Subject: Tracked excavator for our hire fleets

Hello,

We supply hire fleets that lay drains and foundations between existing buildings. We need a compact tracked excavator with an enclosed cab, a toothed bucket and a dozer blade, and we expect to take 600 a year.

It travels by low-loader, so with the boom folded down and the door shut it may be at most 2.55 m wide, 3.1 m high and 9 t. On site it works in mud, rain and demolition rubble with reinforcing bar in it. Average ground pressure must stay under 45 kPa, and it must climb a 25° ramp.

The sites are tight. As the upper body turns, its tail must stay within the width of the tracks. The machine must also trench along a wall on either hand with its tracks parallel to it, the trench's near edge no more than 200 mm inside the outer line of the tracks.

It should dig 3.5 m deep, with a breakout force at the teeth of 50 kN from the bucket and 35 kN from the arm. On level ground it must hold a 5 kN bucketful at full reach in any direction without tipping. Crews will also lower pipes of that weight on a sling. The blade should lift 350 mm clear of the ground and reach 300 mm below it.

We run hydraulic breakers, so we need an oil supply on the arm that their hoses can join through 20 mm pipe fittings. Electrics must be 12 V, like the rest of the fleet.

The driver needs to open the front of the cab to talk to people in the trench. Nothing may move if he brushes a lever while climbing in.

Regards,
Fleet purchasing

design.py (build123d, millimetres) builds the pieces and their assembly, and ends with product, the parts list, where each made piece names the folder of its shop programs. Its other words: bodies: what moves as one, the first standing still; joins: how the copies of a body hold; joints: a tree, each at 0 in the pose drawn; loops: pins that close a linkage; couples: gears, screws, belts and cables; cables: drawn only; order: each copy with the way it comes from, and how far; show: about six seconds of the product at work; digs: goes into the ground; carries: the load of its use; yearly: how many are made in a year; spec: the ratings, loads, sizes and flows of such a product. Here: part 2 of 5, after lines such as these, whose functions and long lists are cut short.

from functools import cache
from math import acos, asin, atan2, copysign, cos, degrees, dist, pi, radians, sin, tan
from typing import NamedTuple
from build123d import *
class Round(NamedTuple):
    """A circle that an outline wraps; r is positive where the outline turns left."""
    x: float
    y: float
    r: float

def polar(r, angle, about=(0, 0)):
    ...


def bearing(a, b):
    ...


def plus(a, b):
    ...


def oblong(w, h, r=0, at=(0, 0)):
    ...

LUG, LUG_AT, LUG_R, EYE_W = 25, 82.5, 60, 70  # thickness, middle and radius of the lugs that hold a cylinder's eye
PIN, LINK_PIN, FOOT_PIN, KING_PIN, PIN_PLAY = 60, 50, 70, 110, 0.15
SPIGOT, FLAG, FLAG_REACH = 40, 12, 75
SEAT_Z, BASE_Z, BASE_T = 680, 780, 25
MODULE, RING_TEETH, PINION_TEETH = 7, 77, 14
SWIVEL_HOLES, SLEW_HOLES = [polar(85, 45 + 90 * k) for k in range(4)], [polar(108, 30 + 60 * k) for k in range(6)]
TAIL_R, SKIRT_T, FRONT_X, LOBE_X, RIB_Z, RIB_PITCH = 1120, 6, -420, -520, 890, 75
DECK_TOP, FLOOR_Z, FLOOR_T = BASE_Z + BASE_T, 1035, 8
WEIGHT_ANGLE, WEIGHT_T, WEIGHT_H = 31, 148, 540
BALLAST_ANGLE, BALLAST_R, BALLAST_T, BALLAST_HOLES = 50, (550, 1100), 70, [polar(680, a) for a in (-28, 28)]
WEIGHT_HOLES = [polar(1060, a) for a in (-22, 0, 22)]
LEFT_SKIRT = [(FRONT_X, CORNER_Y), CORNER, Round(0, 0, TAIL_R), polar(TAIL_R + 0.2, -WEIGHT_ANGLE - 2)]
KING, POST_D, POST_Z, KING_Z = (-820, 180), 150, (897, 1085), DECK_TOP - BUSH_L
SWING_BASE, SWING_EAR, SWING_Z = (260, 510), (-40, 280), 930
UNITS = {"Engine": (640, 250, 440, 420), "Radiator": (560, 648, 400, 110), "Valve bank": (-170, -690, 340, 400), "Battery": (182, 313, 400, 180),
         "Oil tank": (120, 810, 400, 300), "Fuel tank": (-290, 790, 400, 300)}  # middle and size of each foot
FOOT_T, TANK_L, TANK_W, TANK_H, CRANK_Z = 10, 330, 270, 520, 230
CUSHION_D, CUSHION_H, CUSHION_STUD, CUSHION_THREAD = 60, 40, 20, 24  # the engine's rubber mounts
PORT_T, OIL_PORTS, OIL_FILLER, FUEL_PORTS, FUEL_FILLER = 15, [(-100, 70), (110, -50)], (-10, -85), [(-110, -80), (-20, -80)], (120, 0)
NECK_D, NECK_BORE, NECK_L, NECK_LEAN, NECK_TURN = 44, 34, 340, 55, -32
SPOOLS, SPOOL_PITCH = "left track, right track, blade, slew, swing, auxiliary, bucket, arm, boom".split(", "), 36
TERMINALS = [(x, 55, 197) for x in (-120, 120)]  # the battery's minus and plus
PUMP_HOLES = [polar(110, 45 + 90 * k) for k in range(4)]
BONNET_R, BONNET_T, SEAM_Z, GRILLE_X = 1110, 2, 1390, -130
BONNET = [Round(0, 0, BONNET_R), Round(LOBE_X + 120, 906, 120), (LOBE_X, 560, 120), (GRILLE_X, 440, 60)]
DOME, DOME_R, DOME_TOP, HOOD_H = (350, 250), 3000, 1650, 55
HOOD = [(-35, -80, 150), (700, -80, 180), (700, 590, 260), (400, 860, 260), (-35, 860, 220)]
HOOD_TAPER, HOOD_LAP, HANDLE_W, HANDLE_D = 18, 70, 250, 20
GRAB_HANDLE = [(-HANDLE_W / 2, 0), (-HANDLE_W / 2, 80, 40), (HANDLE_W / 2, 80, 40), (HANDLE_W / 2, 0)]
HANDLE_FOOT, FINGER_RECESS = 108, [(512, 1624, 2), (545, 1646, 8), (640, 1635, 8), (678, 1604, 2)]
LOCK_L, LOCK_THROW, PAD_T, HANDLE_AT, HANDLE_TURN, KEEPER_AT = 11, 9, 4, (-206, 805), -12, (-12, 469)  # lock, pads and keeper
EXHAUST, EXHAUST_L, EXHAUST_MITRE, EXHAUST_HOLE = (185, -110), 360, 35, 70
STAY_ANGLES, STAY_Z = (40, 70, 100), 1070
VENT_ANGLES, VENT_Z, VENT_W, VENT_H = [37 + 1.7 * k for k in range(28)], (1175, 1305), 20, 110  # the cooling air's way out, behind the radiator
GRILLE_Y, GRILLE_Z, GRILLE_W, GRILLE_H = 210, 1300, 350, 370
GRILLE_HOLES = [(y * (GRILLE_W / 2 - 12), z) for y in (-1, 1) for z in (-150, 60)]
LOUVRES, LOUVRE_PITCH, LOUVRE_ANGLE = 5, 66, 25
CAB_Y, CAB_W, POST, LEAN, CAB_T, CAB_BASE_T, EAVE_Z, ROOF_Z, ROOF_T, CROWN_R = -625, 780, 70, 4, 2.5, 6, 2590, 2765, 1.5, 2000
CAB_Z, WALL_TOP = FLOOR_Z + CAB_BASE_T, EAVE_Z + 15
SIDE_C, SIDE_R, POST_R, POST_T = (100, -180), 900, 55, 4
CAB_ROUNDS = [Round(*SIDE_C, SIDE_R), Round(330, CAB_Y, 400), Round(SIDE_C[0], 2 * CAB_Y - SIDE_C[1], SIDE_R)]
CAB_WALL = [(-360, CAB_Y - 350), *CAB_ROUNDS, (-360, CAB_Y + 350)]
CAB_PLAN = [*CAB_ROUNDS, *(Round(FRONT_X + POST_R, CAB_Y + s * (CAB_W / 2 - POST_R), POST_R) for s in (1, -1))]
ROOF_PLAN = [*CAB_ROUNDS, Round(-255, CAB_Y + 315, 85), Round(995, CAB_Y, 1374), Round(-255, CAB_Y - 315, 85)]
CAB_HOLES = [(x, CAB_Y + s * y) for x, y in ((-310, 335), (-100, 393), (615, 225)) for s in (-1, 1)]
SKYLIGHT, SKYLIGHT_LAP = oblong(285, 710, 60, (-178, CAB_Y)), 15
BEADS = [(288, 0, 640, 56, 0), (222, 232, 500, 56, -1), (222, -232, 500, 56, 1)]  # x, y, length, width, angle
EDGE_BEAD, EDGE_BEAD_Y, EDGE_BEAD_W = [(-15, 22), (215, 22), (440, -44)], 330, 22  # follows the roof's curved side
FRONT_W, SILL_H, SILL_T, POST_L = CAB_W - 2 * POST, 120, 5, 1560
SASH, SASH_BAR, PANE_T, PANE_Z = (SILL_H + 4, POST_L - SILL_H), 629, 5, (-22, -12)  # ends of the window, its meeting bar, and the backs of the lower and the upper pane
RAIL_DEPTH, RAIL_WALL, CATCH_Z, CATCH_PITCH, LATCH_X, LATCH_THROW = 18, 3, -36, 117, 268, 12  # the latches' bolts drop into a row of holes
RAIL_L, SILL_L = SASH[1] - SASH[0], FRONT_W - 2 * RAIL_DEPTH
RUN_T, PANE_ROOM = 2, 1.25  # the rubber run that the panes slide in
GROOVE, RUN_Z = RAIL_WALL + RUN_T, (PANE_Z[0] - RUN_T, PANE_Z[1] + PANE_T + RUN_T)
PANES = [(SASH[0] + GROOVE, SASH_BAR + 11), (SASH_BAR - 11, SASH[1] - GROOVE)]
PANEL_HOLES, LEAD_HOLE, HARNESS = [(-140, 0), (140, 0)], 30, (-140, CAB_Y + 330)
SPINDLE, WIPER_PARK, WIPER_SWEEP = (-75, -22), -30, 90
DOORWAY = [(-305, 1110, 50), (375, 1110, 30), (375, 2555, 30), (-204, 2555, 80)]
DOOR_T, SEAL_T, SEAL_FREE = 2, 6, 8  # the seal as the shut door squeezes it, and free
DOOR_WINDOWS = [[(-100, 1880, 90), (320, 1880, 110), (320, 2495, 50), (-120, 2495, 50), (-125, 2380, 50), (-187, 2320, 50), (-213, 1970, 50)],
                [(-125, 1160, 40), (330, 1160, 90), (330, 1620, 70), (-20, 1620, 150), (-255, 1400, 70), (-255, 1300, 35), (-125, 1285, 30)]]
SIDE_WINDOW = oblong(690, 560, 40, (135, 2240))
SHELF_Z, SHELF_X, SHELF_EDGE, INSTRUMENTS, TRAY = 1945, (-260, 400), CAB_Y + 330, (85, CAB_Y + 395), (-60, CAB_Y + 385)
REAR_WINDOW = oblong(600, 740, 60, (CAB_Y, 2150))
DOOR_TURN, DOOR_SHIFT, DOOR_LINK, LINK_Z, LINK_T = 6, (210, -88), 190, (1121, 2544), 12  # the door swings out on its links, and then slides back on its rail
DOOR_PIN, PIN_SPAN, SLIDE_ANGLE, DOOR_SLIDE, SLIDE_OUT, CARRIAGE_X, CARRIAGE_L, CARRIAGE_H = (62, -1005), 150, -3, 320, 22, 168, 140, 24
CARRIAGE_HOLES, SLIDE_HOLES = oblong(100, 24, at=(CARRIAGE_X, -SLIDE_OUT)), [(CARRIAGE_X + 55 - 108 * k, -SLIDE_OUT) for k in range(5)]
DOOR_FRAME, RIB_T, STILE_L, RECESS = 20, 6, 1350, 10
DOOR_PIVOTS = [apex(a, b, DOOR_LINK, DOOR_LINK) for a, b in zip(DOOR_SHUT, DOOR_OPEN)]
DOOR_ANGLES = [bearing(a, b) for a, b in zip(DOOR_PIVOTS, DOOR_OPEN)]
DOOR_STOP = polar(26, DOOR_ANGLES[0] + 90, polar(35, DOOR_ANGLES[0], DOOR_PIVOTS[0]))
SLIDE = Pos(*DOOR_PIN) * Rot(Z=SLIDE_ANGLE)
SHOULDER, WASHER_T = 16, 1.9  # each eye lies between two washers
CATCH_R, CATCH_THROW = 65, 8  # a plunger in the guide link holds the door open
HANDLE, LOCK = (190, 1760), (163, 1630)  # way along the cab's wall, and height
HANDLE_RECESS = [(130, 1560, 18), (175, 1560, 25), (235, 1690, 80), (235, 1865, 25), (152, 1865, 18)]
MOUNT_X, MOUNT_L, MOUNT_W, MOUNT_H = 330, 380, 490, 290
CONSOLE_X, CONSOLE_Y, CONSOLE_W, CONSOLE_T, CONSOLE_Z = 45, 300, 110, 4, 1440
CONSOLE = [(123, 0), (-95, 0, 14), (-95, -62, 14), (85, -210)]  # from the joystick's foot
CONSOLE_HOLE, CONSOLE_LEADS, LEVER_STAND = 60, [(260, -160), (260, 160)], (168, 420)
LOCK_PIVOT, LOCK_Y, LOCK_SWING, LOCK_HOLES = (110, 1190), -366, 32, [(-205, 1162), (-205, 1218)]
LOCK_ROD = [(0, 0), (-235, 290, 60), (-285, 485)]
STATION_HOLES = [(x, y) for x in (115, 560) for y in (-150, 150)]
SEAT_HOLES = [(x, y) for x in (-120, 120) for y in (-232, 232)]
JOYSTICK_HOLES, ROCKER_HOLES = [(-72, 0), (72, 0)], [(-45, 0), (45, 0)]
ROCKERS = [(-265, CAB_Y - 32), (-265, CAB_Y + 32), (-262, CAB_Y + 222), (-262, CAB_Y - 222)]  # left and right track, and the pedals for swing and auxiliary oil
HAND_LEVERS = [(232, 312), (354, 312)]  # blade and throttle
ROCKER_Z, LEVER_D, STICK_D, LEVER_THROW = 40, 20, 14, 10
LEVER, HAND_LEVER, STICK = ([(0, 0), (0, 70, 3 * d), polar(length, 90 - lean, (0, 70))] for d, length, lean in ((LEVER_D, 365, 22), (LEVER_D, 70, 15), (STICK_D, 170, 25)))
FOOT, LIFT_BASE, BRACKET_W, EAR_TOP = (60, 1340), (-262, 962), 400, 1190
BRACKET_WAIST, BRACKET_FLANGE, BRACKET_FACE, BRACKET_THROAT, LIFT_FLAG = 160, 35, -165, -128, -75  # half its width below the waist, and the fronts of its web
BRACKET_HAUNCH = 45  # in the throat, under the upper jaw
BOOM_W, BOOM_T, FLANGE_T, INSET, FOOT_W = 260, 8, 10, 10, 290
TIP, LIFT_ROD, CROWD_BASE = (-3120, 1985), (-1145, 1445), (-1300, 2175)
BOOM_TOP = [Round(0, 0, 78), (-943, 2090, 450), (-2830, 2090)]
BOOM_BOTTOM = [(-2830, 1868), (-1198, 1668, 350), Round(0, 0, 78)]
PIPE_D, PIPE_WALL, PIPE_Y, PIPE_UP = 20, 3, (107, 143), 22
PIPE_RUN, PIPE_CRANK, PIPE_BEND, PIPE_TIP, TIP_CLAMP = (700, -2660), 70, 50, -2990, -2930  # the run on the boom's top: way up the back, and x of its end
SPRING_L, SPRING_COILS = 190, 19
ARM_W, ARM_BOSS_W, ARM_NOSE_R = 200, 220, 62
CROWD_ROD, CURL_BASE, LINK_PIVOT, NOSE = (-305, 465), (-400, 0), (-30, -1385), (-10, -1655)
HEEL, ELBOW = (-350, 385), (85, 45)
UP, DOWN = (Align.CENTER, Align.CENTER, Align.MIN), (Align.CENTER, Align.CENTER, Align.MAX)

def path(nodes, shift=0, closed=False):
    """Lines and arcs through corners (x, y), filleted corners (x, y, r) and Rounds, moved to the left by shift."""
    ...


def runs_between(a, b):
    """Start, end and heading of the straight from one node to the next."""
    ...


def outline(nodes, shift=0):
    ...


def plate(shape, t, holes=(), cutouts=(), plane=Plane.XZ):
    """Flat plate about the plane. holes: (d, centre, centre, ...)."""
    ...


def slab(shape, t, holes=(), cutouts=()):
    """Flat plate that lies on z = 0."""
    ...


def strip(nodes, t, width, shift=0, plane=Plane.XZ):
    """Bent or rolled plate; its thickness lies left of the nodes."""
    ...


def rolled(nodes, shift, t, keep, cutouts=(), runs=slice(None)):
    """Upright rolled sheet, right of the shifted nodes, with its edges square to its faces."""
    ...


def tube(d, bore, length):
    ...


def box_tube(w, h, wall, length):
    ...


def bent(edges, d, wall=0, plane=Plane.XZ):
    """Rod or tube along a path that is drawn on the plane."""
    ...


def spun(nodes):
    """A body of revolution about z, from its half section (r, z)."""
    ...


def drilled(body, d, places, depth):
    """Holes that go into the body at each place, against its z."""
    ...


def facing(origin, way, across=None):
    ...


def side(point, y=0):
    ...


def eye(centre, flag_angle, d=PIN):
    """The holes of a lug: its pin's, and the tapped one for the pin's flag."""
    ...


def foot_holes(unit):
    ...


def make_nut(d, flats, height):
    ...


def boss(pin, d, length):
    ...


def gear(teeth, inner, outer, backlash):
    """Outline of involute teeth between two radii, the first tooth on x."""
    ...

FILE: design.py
def make_nose_doubler():
    return slab([(-470, -135), (-445, -110), (-600, 90, 120), (-520, 290, 40), (-560, 400), Round(*KING, 112)], 20, [(POST_D, KING)])


def make_swing_lug():
    return plate([(110, -62), (110, 62), Round(0, 0, LUG_R)], LUG, eye((0, 0), 0))


def make_swing_stand():
    return plate(oblong(150, 240, at=(0, 120)), LUG, plane=Plane.YZ)

def make_swing_gusset():
    return plate([(0, 0), (200, 0), (200, 15), (15, 220), (0, 220)], LUG)


def make_floor_post():
    length = FLOOR_Z - FLOOR_T - DECK_TOP
    return drilled(Cylinder(18, length, align=UP), 12, [Pos(Z=length)], 32)


def make_bonnet_stay():
    return plate(oblong(40, STAY_Z + 25 - DECK_TOP, at=(0, (STAY_Z + 25 + DECK_TOP) / 2)), 10, [(10, (0, STAY_Z))], plane=Plane.YZ)


def make_floor():
    nodes = [*LEFT_SKIRT[:3], Round(520, CAB_Y, 308), Round(*CAB_ROUNDS[2][:2], SIDE_R), (FRONT_X, CAB_Y + CAB_W / 2 - 2)]
    holes = [(13.5, *CAB_HOLES), (8, *[plus(p, (0, CAB_Y)) for p in STATION_HOLES], *[plus(at, p) for at in ROCKERS for p in ROCKER_HOLES]),
             (LEAD_HOLE, *ROCKERS, HARNESS), (CONSOLE_HOLE, *[plus(p, (0, CAB_Y)) for p in CONSOLE_LEADS])]
    return slab(nodes, FLOOR_T, holes)


def sector(inner, outer, angle):
    with BuildSketch() as sketch:
        add(Face(Wire([Edge.make_three_point_arc(*[polar(r, a * angle) for a in (-1, 0, 1)]) for r in (outer, inner)]
                      + [Edge.make_line(polar(outer, a), polar(inner, a)) for a in (-angle, angle)])))
        fillet(sketch.vertices(), 45)
    return sketch.face()


def make_ballast():  # under the tail, against tipping with a full bucket at full reach; it slews over the raised blade's cylinder
    return slab(sector(*BALLAST_R, BALLAST_ANGLE), BALLAST_T, [(26, *WEIGHT_HOLES), (22, *BALLAST_HOLES)])


def counterweight_casting():
    with BuildPart() as weight:
        with BuildSketch():
            add(sector(TAIL_R + 14 - WEIGHT_T, TAIL_R + 14, WEIGHT_ANGLE))
        extrude(amount=WEIGHT_H, taper=1.1, dir=(0, 0, 1))
        fillet(weight.edges().group_by(Axis.Z)[-1], 25)
    return weight.part


def make_counterweight():
    return drilled(counterweight_casting(), 24, [Pos(*p) * Rot(X=180) for p in WEIGHT_HOLES], 45)


# Power unit

def unit_foot(unit):
    return slab(oblong(*UNITS[unit][2:], 12), FOOT_T, [(13.5, *foot_holes(unit))])


def make_engine():
    with BuildPart() as engine:
        add(unit_foot("Engine"))
        Box(300, 500, 400, align=UP)
        with Locations((0, 0, 400)):
            Box(210, 470, 230, align=UP)
        with Locations((*EXHAUST, 380)):
            Box(110, 110, 160, align=UP)
        for x, y, z, r, length in ((0, -270, CRANK_Z, 185, 40), (0, 275, 380, 170, 50), (-165, 0, 520, 65, 340), (-185, -60, 200, 45, 200)):  # flywheel, fan, silencer, starter
            with Locations(Pos(x, y, z) * Rot(X=90)):
                Cylinder(r, length)
    face = Pos(0, -290, CRANK_Z) * Rot(X=90)
    engine = drilled(drilled(engine.part, 12, [face * Pos(*p) for p in PUMP_HOLES], 24), 127, [face], 14)
    return drilled(drilled(engine, 42, [Pos(*EXHAUST, 540)], 60), 10, [Pos(*plus(EXHAUST, (0, y)), 540) for y in (-40, 40)], 20)


def make_engine_mount():
    r, floor = CUSHION_D / 2, CUSHION_H - CUSHION_THREAD
    return spun([(0, -CUSHION_STUD), (6, -CUSHION_STUD), (6, 0), (r, 0), (r, CUSHION_H), (6, CUSHION_H), (6, floor), (0, floor)])


def make_exhaust_flange():
    return slab([Round(0, -40, 14), Round(0, 0, 34), Round(0, 40, 14), Round(0, 0, 34)], 6, [(42, (0, 0)), (11, (0, -40), (0, 40))])


def make_exhaust_pipe():
    with BuildPart() as pipe:
        add(Pos(Z=EXHAUST_L) * tube(48.3, 43.1, 2 * EXHAUST_L))
        split(bisect_by=Plane(Pos(Z=EXHAUST_L) * Rot(Y=EXHAUST_MITRE)), keep=Keep.BOTTOM)
    return pipe.part


def make_pump():
    return drilled(spun([(0, -12), (63.45, -12), (63.45, 0), (128, 0), (128, 16), (85, 16), (85, 150), (55, 150), (55, 205), (0, 205)]), 13.5, [Pos(*p, 16) for p in PUMP_HOLES], 16)


def make_radiator():
    with BuildPart() as radiator:
        add(unit_foot("Radiator"))
        Box(330, 90, 590, align=UP)
        with Locations((0, 0, 590)):
            Cylinder(28, 25, align=UP)
    return radiator.part


def make_valve_bank():
    with BuildPart() as valve:
        add(unit_foot("Valve bank"))
        with GridLocations(0, SPOOL_PITCH, 1, len(SPOOLS)):
            Box(190, SPOOL_PITCH - 2, 130, align=UP)
            with Locations(Pos(Z=70) * Rot(Y=90)):
                Cylinder(16, 300)
    return valve.part


def make_battery():
    with BuildPart() as battery:
        add(unit_foot("Battery"))
        Box(305, 173, 185, align=UP)
        with Locations(*TERMINALS):
            Cylinder(11, 12, align=DOWN)
    return drilled(battery.part, 8, [Pos(*TERMINALS[1])], 16)


def make_main_fuse():
    return slab(oblong(70, 30, 6, (-20, 0)), 16, [(8.5, (0, 0))])


def make_tank_floor():
    return unit_foot("Oil tank")


def make_tank_wall():
    return strip([(0, -TANK_W / 2), *oblong(TANK_L, TANK_W, 20)[1:3], (0, TANK_W / 2)], 4, TANK_H, plane=Plane.XY.offset(TANK_H / 2))


def tank_lid(*holes):
    return slab(oblong(TANK_L + 4, TANK_W + 4, 22), PORT_T, holes)


def make_oil_tank_lid():  # ports M42 x 2 (ISO 9974), filler M36 x 2
    return tank_lid((42, *OIL_PORTS), (36, OIL_FILLER))


def make_fuel_tank_lid():  # ports M20 x 1.5 (ISO 9974)
    return tank_lid((20, *FUEL_PORTS), (NECK_BORE, FUEL_FILLER))


def make_filler_neck():  # brings the fuel cap under the hood
    with BuildPart() as neck:
        add(Pos(Z=-NECK_L) * tube(NECK_D, NECK_BORE, 2 * NECK_L))
        split(bisect_by=Plane(Pos(Z=-NECK_L) * Rot(Y=-NECK_LEAN)))
    return drilled(neck.part, 36, [Pos()], 20)


def make_dip_tube(thread, bore):
    r = thread / 2
    return spun([(bore / 2, -500), (r - 2, -500), (r - 2, -14), (r, -14), (r, 0), (r + 6, 0), (r + 6, 18), (r, 18), (r, 60), (bore / 2, 60)])


def make_return_filter():
    return spun([(0, -300), (19, -300), (19, -14), (21, -14), (21, 0), (55, 0), (55, 160, 15), (0, 160)])


def make_filler_cap():
    return spun([(0, -15), (18, -15), (18, 0), (38, 0), (38, 35, 8), (0, 35)])


def make_slew_motor():
    motor = spun([(30, -BASE_T), (75, -BASE_T), (75, 0), (128, 0), (128, 20), (88, 20), (88, 330, 15), (0, 330), (0, 80), (40, 80), (40, 60), (30, 60)])
    return drilled(motor, 17.5, [Pos(*p, 20) for p in SLEW_HOLES], 20)


def make_slew_pinion():
    pitch, bottom = MODULE * PINION_TEETH / 2, SEAT_Z + 5 - DECK_TOP
    with BuildPart() as pinion:
        add(Pos(Z=bottom) * slab(gear(PINION_TEETH, pitch - 1.25 * MODULE, pitch + MODULE, 0.4), 55))
        add(spun([(0, bottom), (29.95, bottom), (29.95, 60.1), (39.9, 60.1), (39.9, 79.9), (0, 79.9)]))
    return pinion.part


# Bonnet

def dome(lift):
    return Pos(*DOME, DOME_TOP - DOME_R) * Rot(Y=-90) * Solid.make_sphere(DOME_R + lift, angle1=-40, angle2=40, angle3=80).rotate(Axis.Z, -40)


def on_dome(x, y):
    normal = Vector(x - DOME[0], y - DOME[1], (DOME_R ** 2 - dist((x, y), DOME) ** 2) ** 0.5)
    return facing(Vector(*DOME, DOME_TOP - DOME_R) + normal, normal, (normal.Z, 0, -normal.X))


def crowned(plan, z, crown, radius, taper=0):
    """A pressed form: the plan, raised from z to meet the crown in a radius."""
    with BuildPart() as form:
        with BuildSketch(Plane.XY.offset(z)):
            add(plan)
        extrude(amount=180 if taper else 400, taper=taper, dir=(0, 0, 1))
        add(crown, mode=Mode.INTERSECT)
        fillet([e for e in form.edges() if e.bounding_box().min.Z > z + 1 and len({f for f in form.faces() if e in f.edges() and f.bounding_box().min.Z > z + 1}) == 1], radius)
    return form.part


@cache
def bonnet_form(inset):
    return crowned(outline([*BONNET, (GRILLE_X, -700, 120), Round(*polar(BONNET_R - 119.6, -60), 120)], inset), SEAM_Z - 20, dome(-inset), 90 - inset)


def cab_room():
    return slab(outline(CAB_PLAN, -6), 3000) + slab([(-500, CAB_Y), (-500, -1300), (700, -1300), polar(1300, -42), (700, CAB_Y)], 3000)


def make_bonnet_top():
    with BuildPart() as top:
        add(bonnet_form(0))
        add(bonnet_form(BONNET_T), mode=Mode.SUBTRACT)
        split(bisect_by=Plane.XY.offset(SEAM_Z))
        add(cab_room(), mode=Mode.SUBTRACT)
        add(slab(outline(HOOD, HOOD_LAP), 3000), mode=Mode.SUBTRACT)
        with Locations(plus(UNITS["Engine"], EXHAUST)):
            Cylinder(EXHAUST_HOLE / 2, 3000, align=UP, mode=Mode.SUBTRACT)
    return top.part

def make_bonnet_wall():
    nodes = [(722, -745), Round(*polar(BONNET_R - 39.8, -40), 40), *BONNET, (GRILLE_X, -190)]
    notch = Pos(Z=FLOOR_Z - 10) * slab([(0, 0), polar(1600, -WEIGHT_ANGLE - 0.5), polar(1600, WEIGHT_ANGLE + 0.5)], DECK_TOP + WEIGHT_H + 15 - FLOOR_Z)
    intake = plate(oblong(GRILLE_W - 60, 250, 15, (GRILLE_Y, GRILLE_Z - 35)), 20, plane=Plane.YZ.offset(GRILLE_X))
    outlets = [Rot(Z=a) * Pos(BONNET_R, 0, z) * Box(40, VENT_W, VENT_H) for a in VENT_ANGLES for z in VENT_Z]
    wall = rolled(nodes, BONNET_T, BONNET_T, Pos(Z=FLOOR_Z) * Box(3000, 3000, SEAM_Z - FLOOR_Z, align=UP), [notch, intake, *outlets])
    wall = drilled(wall, 11, [Rot(Z=a) * Pos(BONNET_R + 1, 0, STAY_Z) * Rot(Y=90) for a in STAY_ANGLES], 5)
    return drilled(wall, 5.5, [Pos(GRILLE_X, GRILLE_Y + y, GRILLE_Z + z) * Rot(Y=-90) for y, z in GRILLE_HOLES], 5)


def make_grille():
    slots = [oblong(GRILLE_W - 70, LOUVRE_PITCH - 20, 6, (0, LOUVRE_PITCH * (k - 2) - 4)) for k in range(LOUVRES)]
    return plate(oblong(GRILLE_W, GRILLE_H, 8), 2, [(5.5, *GRILLE_HOLES)], slots, Plane.YZ)


def make_louvre():
    return strip([(0, 16), (0, 0, 5), polar(48, -90 - LOUVRE_ANGLE)], -2, GRILLE_W - 46)


@cache
def hood_form(inset):
    return crowned(outline(HOOD, inset / cos(radians(HOOD_TAPER)) - 30), DOME_TOP - 110, dome(HOOD_H - inset), 16 - inset, taper=HOOD_TAPER)


def hood_lock_place():
    rise, (out, up) = 100, polar(1, HOOD_TAPER)
    return facing((HOOD[0][0] - 30 + rise * up / out, 470, DOME_TOP - 110 + rise), (-out, 0, up), (0, 1, 0))


def make_hood():
    with BuildPart() as hood:
        add(hood_form(0))
        add(hood_form(ROOF_T), mode=Mode.SUBTRACT)
        rim = (hood_form(0) & dome(5.5)).faces().filter_by(GeomType.SPHERE)[0]
        add(Pos(Z=-100) * Solid.extrude(rim, (0, 0, 300)), mode=Mode.INTERSECT)
        add(plate(FINGER_RECESS, 100, plane=Plane.YZ.offset(HOOD[0][0])), mode=Mode.SUBTRACT)
    return drilled(hood.part, 19.5, [hood_lock_place()], 4)


def hinge_place():
    return on_dome(HOOD[1][0] + 34, DOME[1])


def make_hinge_foot():
    with BuildPart() as foot:
        Box(44, 200, 6, align=UP)
        with Locations((0, -80, 0), (0, 80, 0)):
            add(plate([(-20, 3), (20, 3), Round(0, HOOD_H + 12, 14)], 39.6))
        with Locations(Pos(Z=HOOD_H + 12) * Rot(X=90)):
            Cylinder(5.95, 160)
    return foot.part


def make_hinge_strap():
    return plate([(-130, HOOD_H + 6), (-130, HOOD_H - 4), (-20, HOOD_H - 4), Round(0, HOOD_H + 12, 14), (-20, HOOD_H + 6)], 120, [(12, (0, HOOD_H + 12))]) - hinge_place().inverse() * dome(HOOD_H)


def make_lock():
    return spun([(6, -LOCK_L), (9.5, -LOCK_L), (9.5, 0), (17, 0), (15, 5), (6, 5), (6, 3), (7, 3), (7, -9), (6, -9)])


def lock_plug(collar_top, end):
    return spun([(0, end), (5.95, end), (5.95, -9), (6.95, -9), (6.95, collar_top), (5.95, collar_top), (5.95, 5), (0, 5)])


def make_hood_bolt():
    return lock_plug(3 - LOCK_THROW, -LOCK_L - LOCK_THROW - 1)


def make_hood_keeper():
    return plate([(-15, -5), (15, -5), (15, 31, 8), (-15, 31, 8)], 5, [(18, (0, 14))], [Pos(Y=-DOME_R) * Circle(DOME_R)], Plane.YZ)


def make_door_cam():  # turns behind the doorway's edge; its tail is the inside handle
    behind = DOOR_T + SEAL_T + CAB_T + 12.1 - RECESS
    with BuildPart() as cam:
        add(lock_plug(2.9, -behind))
        add(Pos(Z=-behind - 4) * slab([Round(0, 0, 11), Round(0, 76, 8)], 4))
        add(Pos(Z=-behind - 18) * slab([Round(0, 0, 9), Round(0, -55, 6)], 16))
    return cam.part


def make_handle_pad():
    return slab(Circle(45), PAD_T)


def make_grab_handle():
    return bent(path(GRAB_HANDLE), HANDLE_D)


def make_bonnet_handle():
    half = [(HANDLE_FOOT - 17, -9), (HANDLE_FOOT - 21, 58, 6), (HANDLE_FOOT + 19, -9), (HANDLE_FOOT + 4, 82, 4)]
    nodes = [half[1], half[0], half[2], half[3], *[(-x, *rest) for x, *rest in (half[3], half[2], half[0], half[1])]]
    return plate(outline(nodes) - Pos(Y=-DOME_R) * Circle(DOME_R), 25)


# Cab

def front_place():
    """On the cab's leaning front: x runs to the left, y up the posts and z forward."""
    return Pos(FRONT_X, CAB_Y, CAB_Z) * Rot(Y=LEAN) * facing((0, 0, 0), (-1, 0, 0), (0, -1, 0))


def make_cab_base():
    opening = outline([*CAB_ROUNDS, Round(-316, CAB_Y + 290, 80), Round(-316, CAB_Y - 290, 80)], 66)
    relief = outline(CAB_PLAN, 30) & outline(oblong(LEVER_STAND[1] - LEVER_STAND[0] + 10, 200, at=(sum(LEVER_STAND) / 2, CAB_Y + CAB_W / 2)))  # passes over the lever stand
    return slab(outline(CAB_PLAN, -2), CAB_BASE_T, [(13.5, *CAB_HOLES)], [opening, relief])


def post_half(nodes, short=0):
    """One of the two folded sheets of a front post; both ends are mitred, so that it serves on either side."""
    ends = [(x, short + x * tan(radians(LEAN))) for x in (-10, POST + 10)]
    return rolled(nodes, 0, POST_T, plate([*ends, *[(x, POST_L - z) for x, z in ends[::-1]]], 200))


def make_cab_post():
    return post_half([(POST, -POST / 2), (0, -POST / 2, POST_R), (0, POST / 2)], 0.3)


def make_post_liner():
    return post_half([(POST_T, POST / 2), (POST, POST / 2, 10), (POST, POST_T - POST / 2)])


def make_eave():  # closes the roof's brow over the front window
    return slab(outline(ROOF_PLAN) & outline(oblong(200, 900, at=(FRONT_X + POST_L * sin(radians(LEAN)) - 100.5, CAB_Y))), 2)


def make_cab_sill():
    return box_tube(60, SILL_H, SILL_T, FRONT_W)


def make_cab_pillar():
    return tube(42.4, 36, EAVE_Z - CAB_Z)


def through_side(nodes, shift, y=-1):
    return plate(outline(nodes, shift), 500, plane=Plane.XZ.offset(-CAB_Y - y * 400))


def through_rear(nodes, shift):
    return plate(outline(nodes, shift), 400, plane=Plane.YZ.offset(720))


def cab_panel(runs, opening):
    foot = FRONT_X + POST / cos(radians(LEAN)) + 0.9
    nodes = [(foot, CAB_Z), (900, CAB_Z), (900, WALL_TOP), (foot + (WALL_TOP - CAB_Z) * tan(radians(LEAN)), WALL_TOP)]
    return rolled(CAB_WALL, CAB_T, CAB_T, plate(nodes, 3000), [opening], runs)


def make_left_cab_wall():
    return cab_panel(slice(2), through_side(DOORWAY, 0))


def make_rear_cab_wall():
    return cab_panel(slice(2, 4), through_rear(REAR_WINDOW, 0))


def make_right_cab_wall():
    return cab_panel(slice(4, 7), through_side(SIDE_WINDOW, 0, 1))


def make_shelf():
    with BuildPart() as shelf:
        add(strip([(SHELF_EDGE, -60), (SHELF_EDGE, 0, 6), (SHELF_EDGE + 200, 0)], 3, SHELF_X[1] - SHELF_X[0], plane=Plane.YZ.offset(sum(SHELF_X) / 2)))
        holes = [(56, (-170, CAB_Y + 372)), (5.5, *[plus(INSTRUMENTS, (x, 0)) for x in (-45, 45)])]
        add(plate(outline(CAB_WALL, CAB_T), 200, holes, [oblong(100, 64, 14, TRAY)], Plane.XY), mode=Mode.INTERSECT)
    return shelf.part


def make_instrument_box():
    with BuildPart() as box:
        add(slab(oblong(130, 84, 10), 22))
        add(Pos(Z=20) * slab(oblong(106, 62, 4), 2), mode=Mode.SUBTRACT)
    return drilled(box.part, 5, [Pos(x) * Rot(X=180) for x in (-45, 45)], 12)


def make_door_seal():
    return rolled(CAB_WALL, 0, SEAL_FREE, through_side(DOORWAY, -18), [through_side(DOORWAY, 0)])


def make_side_pane():
    return rolled(CAB_WALL, 0, 4, through_side(SIDE_WINDOW, -20, 1))


def make_rear_pane():
    return rolled(CAB_WALL, 0, 4, through_rear(REAR_WINDOW, -15))


@cache
def roof_form(inset):
    """The roof's outer face, moved inward by inset."""
    axis = Axis((0, CAB_Y, ROOF_Z - CROWN_R), (1, 0, 0))
    with BuildPart() as crown:
        with BuildSketch(Plane.XZ.offset(-CAB_Y)):
            ridge = path([(900, ROOF_Z - 95), (640, ROOF_Z, 300), (-60, ROOF_Z, 400), (-440, ROOF_Z - 90)], inset)
            ends = [ridge[-1] @ 1, (-440, EAVE_Z - 200), (900, EAVE_Z - 200), ridge[0] @ 0]
            add(Face(Wire([*ridge, *Wire.make_polygon(ends, close=False).edges()])))
        revolve(axis=axis, revolution_arc=30)
    return crowned(outline(ROOF_PLAN, inset - ROOF_T), EAVE_Z - 40, crown.part.rotate(axis, -15), 75 - inset)


def on_crown(x, y, inset):
    return Pos(x, CAB_Y, ROOF_Z - CROWN_R) * Rot(X=-degrees(y / CROWN_R)) * Pos(Z=CROWN_R - inset - 1)


@cache
def roof_pressing(inset):
    with BuildPart() as roof:
        add(roof_form(inset))
        for x, y, length, width, angle in BEADS:
            with BuildSketch(on_crown(x, y, inset) * Rot(Z=angle)):
                SlotOverall(length - 0.6 * inset, width - 0.6 * inset)
            extrude(amount=5, taper=55)
        for s in (-1, 1):
            with BuildSketch(on_crown(0, s * EDGE_BEAD_Y, inset)):
                SlotArc(Edge.make_three_point_arc(*[(x, s * y) for x, y in EDGE_BEAD]), EDGE_BEAD_W - 0.6 * inset)
            extrude(amount=5, taper=55, dir=Plane(on_crown(0, s * EDGE_BEAD_Y, inset)).z_dir)
    return roof.part


def make_roof():
    with BuildPart() as roof:
        add(roof_pressing(0))
        add([roof_pressing(ROOF_T), slab(outline(SKYLIGHT, SKYLIGHT_LAP), 3000)], mode=Mode.SUBTRACT)
        split(bisect_by=Plane.XY.offset(EAVE_Z))
    return roof.part


def make_skylight():
    with BuildPart() as pane:
        add(roof_form(-5))
        add(Pos(Z=EAVE_Z) * slab(SKYLIGHT, 300), mode=Mode.INTERSECT)
        add(roof_form(0), mode=Mode.SUBTRACT)
    return pane.part


def rail_length(length):
    """A channel for the rubber run, and a box for the latches' bolts."""
    channel = [(RAIL_DEPTH, RUN_Z[1]), (RAIL_WALL, RUN_Z[1]), (RAIL_WALL, RUN_Z[0]), (RAIL_DEPTH, RUN_Z[0])]
    section = [(0, RUN_Z[1] + 1.5), (RAIL_DEPTH, RUN_Z[1] + 1.5), *channel, (RAIL_DEPTH, CATCH_Z - 10), (0, CATCH_Z - 10)]
    return plate(section, length, cutouts=[oblong(RAIL_DEPTH - 2 * RAIL_WALL, 17.5, at=(RAIL_DEPTH / 2, CATCH_Z + 1.75))])


def make_glass_run(length):
    grooves = [(x, z + dz) for z in PANE_Z for x, dz in ((RAIL_DEPTH, -0.05), (GROOVE, -0.05), (GROOVE, PANE_T + 0.05), (RAIL_DEPTH, PANE_T + 0.05))]
    return plate([(RAIL_WALL, RUN_Z[0]), (RAIL_DEPTH, RUN_Z[0]), *grooves, (RAIL_DEPTH, RUN_Z[1]), (RAIL_WALL, RUN_Z[1])], length)


def make_window_rail():
    return drilled(rail_length(RAIL_L), 8.5, [Pos(RAIL_DEPTH, CATCH_PITCH * k, CATCH_Z) * Rot(Y=90) for k in range(-5, 6)], RAIL_WALL)


def make_window_sill():
    return rail_length(SILL_L)


def make_front_pane(k):
    return Pos(Y=sum(PANES[k]) / 2, Z=PANE_Z[k]) * slab(oblong(FRONT_W - 2 * (GROOVE + PANE_ROOM), PANES[k][1] - PANES[k][0], 3), PANE_T)


def make_pane_trim():
    return plate([(-22, -2), (3, -2), (3, PANE_T + 2), (-22, PANE_T + 2), (-22, PANE_T), (0, PANE_T), (0, 0), (-22, 0)], SILL_L - 4, plane=Plane.YZ)


def make_pane_stop():
    return Box(RAIL_DEPTH - GROOVE, 40, PANE_T)


def make_window_latch():
    with BuildPart() as latch:
        Box(62, 36, 2 * (PANE_Z[0] - CATCH_Z))
        with Locations(Pos(6) * Rot(Y=90)):
            Cylinder(4.05, 62, mode=Mode.SUBTRACT)
        with Locations((-LATCH_THROW / 2, 12, 0)):
            Box(20 + LATCH_THROW, 24, 8.1, mode=Mode.SUBTRACT)
    return latch.part


def make_latch_bolt():
    with BuildPart() as bolt:
        add(Rot(Y=90) * spun([(0, -12), (4, -12), (4, 42), (3, 44), (0, 44)]))
        add(plate([(-10, 0), (10, 0), (10, 38, 3), (-10, 24)], 7, plane=Plane.XY))
    return bolt.part


def make_latch_spacer():
    return Box(62, 36, PANE_Z[1] - PANE_Z[0], align=UP)


def make_front_panel():
    return slab(oblong(FRONT_W - 6, SILL_H - 24, 6), 2, [(5.5, *PANEL_HOLES), (LEAD_HOLE, (0, 0))])


def make_wiper_motor():
    with BuildPart() as motor:
        add(slab(oblong(320, 40, 12), 3, [(5.5, *PANEL_HOLES)]))
        with BuildSketch():
            RectangleRounded(210, 88, 12)
        extrude(amount=55, taper=10)
        add(Pos(*SPINDLE) * spun([(0, 30), (8, 30), (8, 36), (6, 36), (6, 55), (0, 55)]), mode=Mode.SUBTRACT)
    return motor.part


def make_wiper_spindle():
    return spun([(0, 30.1), (7.9, 30.1), (7.9, 35.9), (5.95, 35.9), (5.95, 57), (4, 57), (4, 66), (0, 66)])


def make_wiper_arm():
    with BuildPart() as arm:
        with Locations((0, 0, 57)):
            Cylinder(10, 9, align=UP)
        add(plate([(0, 57), (170, 57), (255, 2), (275, 2), (175, 64), (0, 64)], 10))
        add(plate(oblong(280, 12, at=(275, -3)), 8))
    return drilled(arm.part, 8, [Pos(Z=66)], 9)


def make_cab_header():
    middle = Pos(30, 0, FRONT_W / 2) * Rot(Y=90)
    return drilled(drilled(make_cab_sill(), LEAD_HOLE, [middle], 60), 5, [middle * Pos(*p) for p in PANEL_HOLES], SILL_T)


# Door, as it lies when shut

def on_door(run, z, depth=RECESS):
    flat = path(CAB_WALL, depth - SEAL_T - DOOR_T)[0]
    return facing(flat @ 0 + (flat % 0) * run + (0, 0, z), (flat % 0).cross(Vector(0, 0, 1)), flat % 0)


@cache
def door_form(inset):
    """The door's outer face with its recess, moved inward by inset."""
    skin = Wire(path(CAB_WALL, inset - SEAL_T - DOOR_T)[:2])
    ends = [skin @ 1, (520, -930), (-400, -930), skin @ 0]
    with BuildPart() as form:
        add(Pos(Z=1020) * slab(Face(Wire([*skin.edges(), *Wire.make_polygon(ends, close=False).edges()])), 1630))
        with BuildSketch(on_door(0, 0, RECESS + inset)):
            add(outline(HANDLE_RECESS, 4 - 0.4 * inset))
        extrude(amount=RECESS + 2, taper=-42, dir=Plane(on_door(0, 0)).z_dir, mode=Mode.SUBTRACT)
    return form.part


def make_door():
    with BuildPart() as door:
        add(door_form(0))
        add(through_side(DOORWAY, -24, -1.4), mode=Mode.INTERSECT)
        add([door_form(DOOR_T), *(through_side(window, 0) for window in DOOR_WINDOWS)], mode=Mode.SUBTRACT)
    return drilled(drilled(door.part, 6.6, [on_door(*HANDLE) * Pos(0, y) for y in (-55, 55)], 6), 19.5, [on_door(*LOCK)], 6)


def make_door_stile():
    return box_tube(DOOR_FRAME, DOOR_FRAME, 1.5, STILE_L)


def door_rib(inner, t, holes=(), cutouts=()):
    """A level member of the door's frame, from the skin to an edge that is measured along the slide."""
    skin = SLIDE.inverse() * outline(CAB_WALL, -SEAL_T)
    return plate(skin & outline([(inner[0][0], -200), (inner[-1][0], -200), *inner[::-1]]), t, holes, cutouts, Plane.XY)


def make_door_head():
    return door_rib([(-255, -12), (300, -12)], RIB_T, [(5.5, *SLIDE_HOLES)])


def make_door_foot():  # its slot runs on the lower link's pin
    return door_rib([(-340, 19), (20, 19, 12), (70, -45, 40), (170, -45, 200), (300, -5)], LINK_T, cutouts=[Pos(-DOOR_SLIDE / 2) * SlotCenterToCenter(DOOR_SLIDE + 2, 12.3)])


def make_door_carrier():
    nodes = [Round(-PIN_SPAN, 0, 19), (100, -SLIDE_OUT - 19, 60), (CARRIAGE_X + 62, -SLIDE_OUT - 19, 6), (CARRIAGE_X + 62, -2, 6), Round(0, 0, 19.5)]
    return plate(nodes, LINK_T, [(12.3, (0, 0), (-PIN_SPAN, 0)), (5.5, *CARRIAGE_HOLES)], plane=Plane.XY)


def slide_section(play):
    return [(s * (y + play), z) for s, run in ((1, 1), (-1, -1)) for y, z in ((7.5, 0), (7.5, 6 + play), (5.5, 8), (7.5, 10 - play), (7.5, 15 + play))[::run]]


def make_slide_rail():
    middle, run = CARRIAGE_X - DOOR_SLIDE / 2, DOOR_SLIDE + CARRIAGE_L
    with BuildPart() as rail:
        add(Pos(middle, -SLIDE_OUT) * plate(slide_section(0), run, plane=Plane.YZ))
        with Locations(*[(middle + s * (run / 2 + 4), -SLIDE_OUT) for s in (-1, 1)]):
            Box(8, 19, 20, align=UP)
    return drilled(rail.part, 5, [Pos(*p) * Rot(X=180) for p in SLIDE_HOLES], 9)


def make_carriage():
    block = plate(outline(oblong(34, CARRIAGE_H - 4, at=(0, CARRIAGE_H / 2 + 2))) - outline(slide_section(0.05)), CARRIAGE_L, plane=Plane.YZ)
    return drilled(Pos(CARRIAGE_X, -SLIDE_OUT) * block, 5, [Pos(*p, CARRIAGE_H) for p in CARRIAGE_HOLES], 10)


def make_door_striker():
    return slab(oblong(22, 50, 4), 12)


def make_window_rubber(k):
    return rolled(CAB_WALL, -SEAL_T - DOOR_T, 4, through_side(DOOR_WINDOWS[k], -12), [through_side(DOOR_WINDOWS[k], 12)])


def make_door_pane(k):
    return rolled(CAB_WALL, 4 - SEAL_T - DOOR_T, 4, through_side(DOOR_WINDOWS[k], 2))


def make_door_handle():
    with BuildPart() as handle:
        add(slab(oblong(56, 170, 14), 8))
        with BuildSketch(Plane.XY.offset(8)):
            RectangleRounded(44, 150, 10)
        extrude(amount=16, taper=10)
    return drilled(handle.part, 6, [Pos(0, y) * Rot(X=180) for y in (-55, 55)], 15)


def against_wall(nodes, r, holes):
    """A level bracket whose outer edge follows the curve of the cab's side."""
    return plate(outline(nodes) & Pos(*SIDE_C) * Circle(r), LINK_T, holes, plane=Plane.XY)


def make_upper_door_rail():
    nodes = [(-30, -1120), (380, -1120), Round(*DOOR_STOP, 24), Round(*DOOR_PIVOTS[0], 24), Round(*DOOR_PIVOTS[1], 24)]
    return against_wall(nodes, SIDE_R - CAB_T, [(12.3, *DOOR_PIVOTS), (10, DOOR_STOP), (8.5, polar(CATCH_R, DOOR_ANGLES[1], DOOR_PIVOTS[1]))])


def make_lower_door_rail():
    return against_wall([(160, -1120), (350, -1120), Round(*DOOR_PIVOTS[0], 24)], SIDE_R - CAB_T, [(12.3, DOOR_PIVOTS[0])])

def make_door_link():
    return plate([Round(0, 0, 18), Round(DOOR_LINK, 0, 18)], LINK_T, [(10, (0, 0), (DOOR_LINK, 0))], plane=Plane.XY)


def make_guide_link():
    return drilled(make_door_link(), 16, [Pos(CATCH_R, 0, LINK_T / 2)], LINK_T)


def make_catch_body():
    with BuildPart() as body:
        add([make_nut(6, 19, 8), spun([(4, -26), (8, -26), (8, 0), (3, 0), (3, -6), (5, -6), (5, -18), (4, -18)])])
    return body.part


def make_catch_pin():
    return spun([(0, -34), (3.98, -34), (3.98, -18), (4.95, -18), (4.95, -6 - CATCH_THROW), (2.95, -6 - CATCH_THROW), (2.95, 8.3), (9, 8.3), (9, 25), (15.5, 29), (15.5, 37.3, 3), (0, 37.3)])


def make_door_tube():
    return tube(26.9, 20.5, LINK_Z[1] - LINK_Z[0] - LINK_T)


def make_shoulder_screw():
    return spun([(0, -SHOULDER - 11), (5, -SHOULDER - 11), (5, -SHOULDER), (5.99, -SHOULDER), (5.99, 0), (9, 0), (9, 9), (0, 9)])


def make_cap_screw():
    return spun([(0, -10), (5, -10), (5, 0), (8, 0), (8, 10), (0, 10)])


# Operator's station, from the cab's middle line

def make_station_base():
    half = [(585, 175), (530, MOUNT_W / 2 + 6), (95, MOUNT_W / 2 + 6, 10)]
    return slab([*half, *[(x, -y, *r) for x, y, *r in half[::-1]]], 6, [(9, *STATION_HOLES), (CONSOLE_HOLE, *CONSOLE_LEADS)])


def make_seat_mount():
    mount = strip([(MOUNT_L / 2, 0), *oblong(MOUNT_L, 2 * MOUNT_H, 15)[2:], (-MOUNT_L / 2, 0)], 5, MOUNT_W)
    return drilled(mount, 9, [Pos(*p, MOUNT_H) for p in SEAT_HOLES] + [Pos(-MOUNT_L / 2, y, z - FLOOR_Z - 6) * Rot(Y=-90) for y, z in LOCK_HOLES], 5)


def cushion(nodes, width, y, r):
    with BuildPart() as pad:
        add(plate(nodes, width, plane=Plane.XZ.offset(-y)))
        fillet(pad.edges(), r)
    return pad.part


def make_seat():
    with BuildPart() as seat:
        add(slab(oblong(300, MOUNT_W, 10), 6, [(9, *SEAT_HOLES)]))
        Box(280, 380, 50, align=UP)
        add([cushion([(-235, 45), (220, 45), (220, 120), (-235, 135)], 420, 0, 25), cushion([(185, 70), (250, 70), (305, 700), (245, 710)], 380, 0, 25)])
        add([cushion(oblong(92, 70, at=(-198 + 94 * k, 135 - 5 * k)), 290, 0, 18) for k in range(4)])  # the ribbed middle of cushion and back
        add([side((190 + 11 * k, 230 + 104 * k)) * Rot(Y=6) * cushion(oblong(60, 102), 250, 0, 18) for k in range(5)])
        for s in (-1, 1):  # bolsters and armrests
            add(cushion([(-245, 70), (190, 70), (190, 170), (-60, 200), (-245, 180)], 82, s * 180, 30))
            add(cushion([(140, 175), (240, 175), (292, 730), (225, 740), (105, 330)], 80, s * 158, 28))
            add([cushion([(-90, 365), (235, 350), (235, 395), (-90, 405)], 50, s * 230, 15), side((205, 373), s * 200) * plate(oblong(28, 28, 10), 50)])
    return seat.part


def make_console():
    top = strip([*CONSOLE[:2], plus(CONSOLE[2], (0, 7))], CONSOLE_T, CONSOLE_W - 2 * CONSOLE_T)
    return drilled(drilled(top, 72, [Pos()], CONSOLE_T), 6, [Pos(*p) for p in JOYSTICK_HOLES], CONSOLE_T)


def make_console_side():
    return plate([*CONSOLE, (CONSOLE[0][0], CONSOLE[-1][1])], CONSOLE_T)


def make_lever_stand():
    stand = strip([(MOUNT_W / 2, -140), (MOUNT_W / 2, 0, 15), (CONSOLE_Y + CONSOLE_W / 2, 0)], -6, LEVER_STAND[1] - LEVER_STAND[0], plane=Plane.YZ.offset(sum(LEVER_STAND) / 2))
    return drilled(drilled(stand, LEAD_HOLE, [Pos(*at) for at in HAND_LEVERS], 6), 8, [Pos(*plus(at, p)) for at in HAND_LEVERS for p in ROCKER_HOLES], 6)


def make_lock_valve():  # about its spindle's axis, with z toward the door
    with BuildPart() as valve:
        Box(60, 80, 70)
        add(spun([(0, 0), (14, 0), (14, 10), (10, 10), (10, 35), (0, 35)]), mode=Mode.SUBTRACT)
    return drilled(valve.part, 8, [Pos(30, z - LOCK_PIVOT[1]) * Rot(Y=90) for _, z in LOCK_HOLES], 14)


def make_lock_spindle():
    hub = LOCK_HOLES[0][0] - LOCK_Y
    spindle = spun([(0, 0.1), (13.9, 0.1), (13.9, 9.9), (9.95, 9.9), (9.95, hub - 12), (20, hub - 12), (20, hub + 12, 2), (0, hub + 12)])
    return drilled(spindle, STICK_D, [Pos(Z=hub) * Rot(Z=bearing(*LOCK_ROD[:2])) * Pos(20) * Rot(Y=90)], 20)


def make_lock_lever():
    return bent(path(LOCK_ROD), STICK_D)


def make_ball_knob():
    return drilled(Sphere(20), STICK_D, [Pos(Z=-20) * Rot(X=180)], 20)


def make_t_grip():
    with BuildPart() as grip:
        add(make_knob(17, 12, LEVER_D))
        add(Pos(0, -18, 18) * Rot(X=-90) * spun([(0, 0), (16, 0, 8), (17, 55, 200), (15, 112, 8), (0, 112)]))
    return grip.part


def make_joystick_valve():
    with BuildPart() as valve:
        add(slab(oblong(170, 106, 14), 6, [(6.6, *JOYSTICK_HOLES)]))
        Cylinder(35, 90, align=DOWN)
        for k in range(5):  # the boot's folds
            with BuildSketch(Plane.XY.offset(6 + 14 * k)):
                RectangleRounded(118 - 13 * k, 104 - 11 * k, 22)
            extrude(amount=14, taper=15)
        with Locations((0, 0, 60)):
            Sphere(20.05, mode=Mode.SUBTRACT)
            Cone(12, 22, 30, align=UP, mode=Mode.SUBTRACT)
    return valve.part


def make_joystick_ball():
    with BuildPart() as ball:
        Sphere(20)
        Cylinder(10, 45, align=UP)
    return drilled(ball.part, STICK_D, [Pos(Z=45)], 20)


def make_joystick_lever():
    return bent(path(STICK), STICK_D)


def make_knob(r, length, thread):
    return spun([(0, 0), (thread / 2, 0), (thread / 2, -20), (thread / 2 + 5, -20), (r, length, r - 3), (0, length)])


def make_rocker_valve():
    with BuildPart() as valve:
        add(slab(oblong(112, 56, 8), 6, [(9, *ROCKER_HOLES)]))
        with Locations((0, -20, 0), (0, 20, 0)):
            add(plate([(-26, 3), (26, 3), Round(0, ROCKER_Z, 16)], 9.6))
        with Locations(Pos(Z=ROCKER_Z) * Rot(X=90)):
            Cylinder(5.95, 40)
    return valve.part


def rocker_block():
    heel = (ROCKER_Z - 6 - 30 * sin(radians(LEVER_THROW))) / cos(radians(LEVER_THROW))
    return plate([(-30, -heel), (30, -heel), (16, 45), (-16, 45)], 30, [(12, (0, 0))])


def make_rocker():
    return drilled(rocker_block(), LEVER_D, [Pos(Z=45)], 20)


def make_treadle():
    return rocker_block() + Pos(Z=45) * slab(oblong(72, 64, 10), 8)


def make_lever(nodes=LEVER):
    return bent(path(nodes), LEVER_D)


def make_pedal():
    return plate([Round(0, 0, 22), (-60, 50, 12), (-60, 125, 12), (90, 125, 12), (90, 50, 12)][::-1], 8, [(LEVER_D + 0.1, (0, 0))], plane=Plane.XY)


# Boom bracket

def drafted(nodes, width, edge):
    """A cast form that is drawn from the sand to both sides of the middle plane."""
    with BuildPart() as form:
        with BuildSketch(Plane.XZ):
            add(outline(nodes))
        extrude(amount=width / 2, taper=1.5, dir=(0, -1, 0))
        fillet(form.faces().sort_by(Axis.Y)[0].edges(), edge)
        mirror(about=Plane.XZ)
    return form.part


def waist(top, low):
    """The bracket as seen from the front."""
    half = [(low, 700), (low, 960, 200), (top, 1090, 200), (top, 1500)]
    return plate([*half, *[(-y, *rest) for y, *rest in half[::-1]]], 900, plane=Plane.YZ)


@cache
def bracket_casting():
    bottom, jaws = DECK_TOP + 2, Plane.XY.offset(sum(POST_Z) / 2)
    web = plate([(BRACKET_FACE, 600), (400, 600), (400, EAR_TOP), (BRACKET_FACE, EAR_TOP, 115)], BRACKET_W)
    ribs = drafted([Round(*LIFT_BASE, 62), (-268, 870, 80), (-185, bottom + 8), (-150, bottom + 8), (-150, 1090), (-72, 1182), (-165, 1165, 90), (-240, 1055, 150)], 2 * LUG_AT + LUG, 3)
    with BuildPart() as throat:
        add(plate([(BRACKET_THROAT, 0, 400), (-170, -280), (300, -280), (300, 280), (-170, 280)], POST_Z[1] - POST_Z[0] + 2, plane=jaws))
        chamfer(throat.edges().group_by(Axis.Z)[-1].sort_by(Axis.X)[:3], BRACKET_HAUNCH)
    with BuildPart() as bracket:
        add(drafted([(-205, bottom, 45), (100, bottom, 35), (100, 1000, 200), (170, 1095, 50), Round(*FOOT, 100), (-135, 1265, 200), (-150, 1150, 250), (-205, 1040, 200)], BRACKET_W, 12))
        add(waist(BRACKET_W / 2 + 1, BRACKET_WAIST), mode=Mode.INTERSECT)
        add(waist(FOOT_W / 2 + 1, BRACKET_WAIST - BRACKET_FLANGE) - web, mode=Mode.SUBTRACT)  # leaves a flange along each edge
        add(ribs - plate(oblong(900, 900, at=LIFT_BASE), 2 * LUG_AT - LUG))
        with Locations(*[side(LIFT_BASE, s * (EYE_W / 2 + 21)) * Rot(X=90) for s in (-1, 1)]):
            Cylinder(47, 40)
        add(throat.part, mode=Mode.SUBTRACT)
        add(slab([(300, -215), (300, 215), (-260, 215), Round(0, 0, -99), (-260, -215)], POST_Z[0]), mode=Mode.SUBTRACT)
        ear = plate([(-150, 130), Round(*SWING_EAR, 58), (-195, 225, 60), (-198, 130)], 100, plane=Plane.XY.offset(SWING_Z))
        add(ear & plate([(130, SWING_Z - 26), (400, SWING_Z - 19), (400, SWING_Z + 19), (130, SWING_Z + 26)], 600, plane=Plane.YZ))
    return bracket.part


def make_boom_bracket():
    with BuildPart() as bracket:
        add(bracket_casting())
        for at, d in ((side(FOOT) * Rot(X=90), FOOT_PIN), (side(LIFT_BASE) * Rot(X=90), PIN), (Pos(*SWING_EAR, SWING_Z), PIN)):
            with Locations(at):
                Cylinder(d / 2, BRACKET_W, mode=Mode.SUBTRACT)
    taps = [side(polar(FLAG_REACH, -100, FOOT), -BRACKET_W / 2) * Rot(X=90), side(polar(FLAG_REACH, LIFT_FLAG, LIFT_BASE), -LUG_AT - LUG / 2) * Rot(X=90), Pos(FLAG_REACH, 0, EAR_TOP)]
    return drilled(drilled(bracket.part, KING_PIN, [Pos(Z=EAR_TOP)], 500), 12, taps, 28)


# Boom

def make_boom_side():
    return plate([*BOOM_TOP, *BOOM_BOTTOM[:2]], BOOM_T, [(110, (0, 0))])


def make_boom_top():
    return strip(BOOM_TOP, FLANGE_T, BOOM_W - 2 * BOOM_T, INSET)


def make_boom_bottom():
    return strip(BOOM_BOTTOM, FLANGE_T, BOOM_W - 2 * BOOM_T, INSET)


def make_boom_end():
    return strip([plus(BOOM_TOP[-1], (-7, -14)), (*plus(TIP, (150, 0)), 35), plus(BOOM_BOTTOM[0], (-7, 24))], FLANGE_T, BOOM_W)


def make_foot_boss():
    return boss(FOOT_PIN, 110, FOOT_W)


def make_boom_cheek():
    nodes = [Round(*TIP, 85), (-2830, 1885, 200), (-2640, 1862), (-2640, 1885), (-2745, 1975, 40), (-2640, 2055), (-2640, 2078)]
    return plate(nodes, LUG, eye(TIP, 0))


def saddle(nodes, flange, holes):
    """A lug whose foot follows the flange that it stands on."""
    return (plate(nodes, LUG, holes) - flange).solid()


def make_lift_lug():
    nodes = [(-1560, 1690), (-1290, 1590, 200), Round(*LIFT_ROD, LUG_R), (-1010, 1335, 200), (-925, 1260), (-880, 1290), (-1150, 1760), (-1560, 1760)]
    return saddle(nodes, strip(BOOM_BOTTOM, 200, 100, INSET), eye(LIFT_ROD, 110))


def make_crowd_lug():
    nodes = [(-1560, 2098), (-1560, 2040), (-1100, 1990), (-1030, 2000), (-1010, 2058), Round(*CROWD_BASE, LUG_R), (-1410, 2110, 150)]
    return saddle(nodes, strip(BOOM_TOP, 200, 100, INSET), eye(CROWD_BASE, -10))


def boom_pipe_path(hand):
    """Up the boom's back and along its top, cranked outward at both ends."""
    start, _, way = runs_between(*BOOM_TOP[:2])
    back = lambda run: polar(run, way, polar(PIPE_UP, way - 90, start))
    (knee, top, r), out, crank = BOOM_TOP[1], hand * PIPE_CRANK, back(PIPE_RUN[0] - 100)
    corners = [(polar(110, 228, crank), out, 0), (crank, out, PIPE_BEND), (back(PIPE_RUN[0]), 0, PIPE_BEND), ((knee + PIPE_UP / tan(radians(way / 2)), top + PIPE_UP), 0, r + PIPE_UP),
               *(((x, top + PIPE_UP), y, PIPE_BEND) for x, y in ((PIPE_RUN[1], 0), (PIPE_RUN[1] - 150, out), (PIPE_TIP, out)))]
    points = [side(at, y).position for at, y, _ in corners]
    edges, last = [], points[0]
    for before, at, after, (*_, r) in zip(points, points[1:], points[2:], corners[1:]):
        come, go = (at - before).normalized(), (after - at).normalized()
        reach = r * tan(radians(come.get_angle(go) / 2))
        edges += [Edge.make_line(last, at - come * reach), Edge.make_tangent_arc(at - come * reach, come, last := at + go * reach)]
    return [*edges, Edge.make_line(last, points[-1])]


def make_boom_pipe(hand):
    return bent(boom_pipe_path(hand), PIPE_D, PIPE_WALL, Plane.XY)


def make_pipe_bracket():
    return Box(36, PIPE_Y[1] + PIPE_CRANK + 18 - BOOM_W / 2 - LUG, 40, align=(Align.CENTER, Align.MIN, Align.MAX))


def make_hose_guard():  # its coils as rings
    pitch = SPRING_L / SPRING_COILS
    coils = [node for k in range(SPRING_COILS) for node in ((14, k * pitch), (17, (k + 0.25) * pitch), (17, (k + 0.75) * pitch))]
    return spun([(12.96, 0), *coils, (14, SPRING_L), (12.96, SPRING_L)])


def clamp_places():
    rear, front = boom_pipe_path(1)[4:7:2]
    return [Pos(e @ s) * Rot(Y=-bearing((0, 0), tuple(-(e % s))[::2])) for e, s in ((rear, 0.04), (rear, 0.72), (front, 0.36), (front, 0.94))]


def make_clamp_half(height, hole):
    half = drilled(Box(36, 72, height, align=DOWN), PIPE_D, [Pos(18, (y - sum(PIPE_Y) / 2), 0.5) * Rot(Y=90) for y in PIPE_Y], 36)
    return drilled(Pos(Z=-0.5) * half, hole, [Pos()], height + 1)


def make_union():
    with BuildPart() as union:
        add(Pos(Z=-18) * make_nut(PIPE_D, 24, 22))
        with Locations((0, 0, 4)):
            Cylinder(13, 50, align=UP)
            Cylinder(7, 50, align=UP, mode=Mode.SUBTRACT)
    return union.part


def make_adaptor():
    with BuildPart() as adaptor:
        add(spun([(7, -14), (10, -14), (10, 0), (15, 0), (15, 60), (19, 60), (19, 110), (7, 110)]))
        with Locations((0, 0, 0), (0, 0, 36)):
            add(make_nut(14, 36, 16))
    return adaptor.part


def make_hose_plate():  # ports M20 x 1.5 (ISO 9974)
    return slab([(-75, -65, 18), (85, -45, 25), (85, 45, 25), (-75, 65, 18)], PORT_T, [(11, (-55, 45), (-55, -45)), (20, (-12, 0), (42, 0))])


def make_manifold():
    with BuildPart() as block:
        add(slab(oblong(50, 200, 8), FOOT_T, [(11, (0, -85), (0, 85))]))
        Box(100, 130, 110, align=UP)
    return drilled(block.part, 20, [Pos(25, y, 110) for y in (-30, 30)], 16)


# Arm

ARM_FRONT, ARM_REAR = [HEEL, Round(*NOSE, ARM_NOSE_R)], [Round(*NOSE, ARM_NOSE_R), ELBOW]
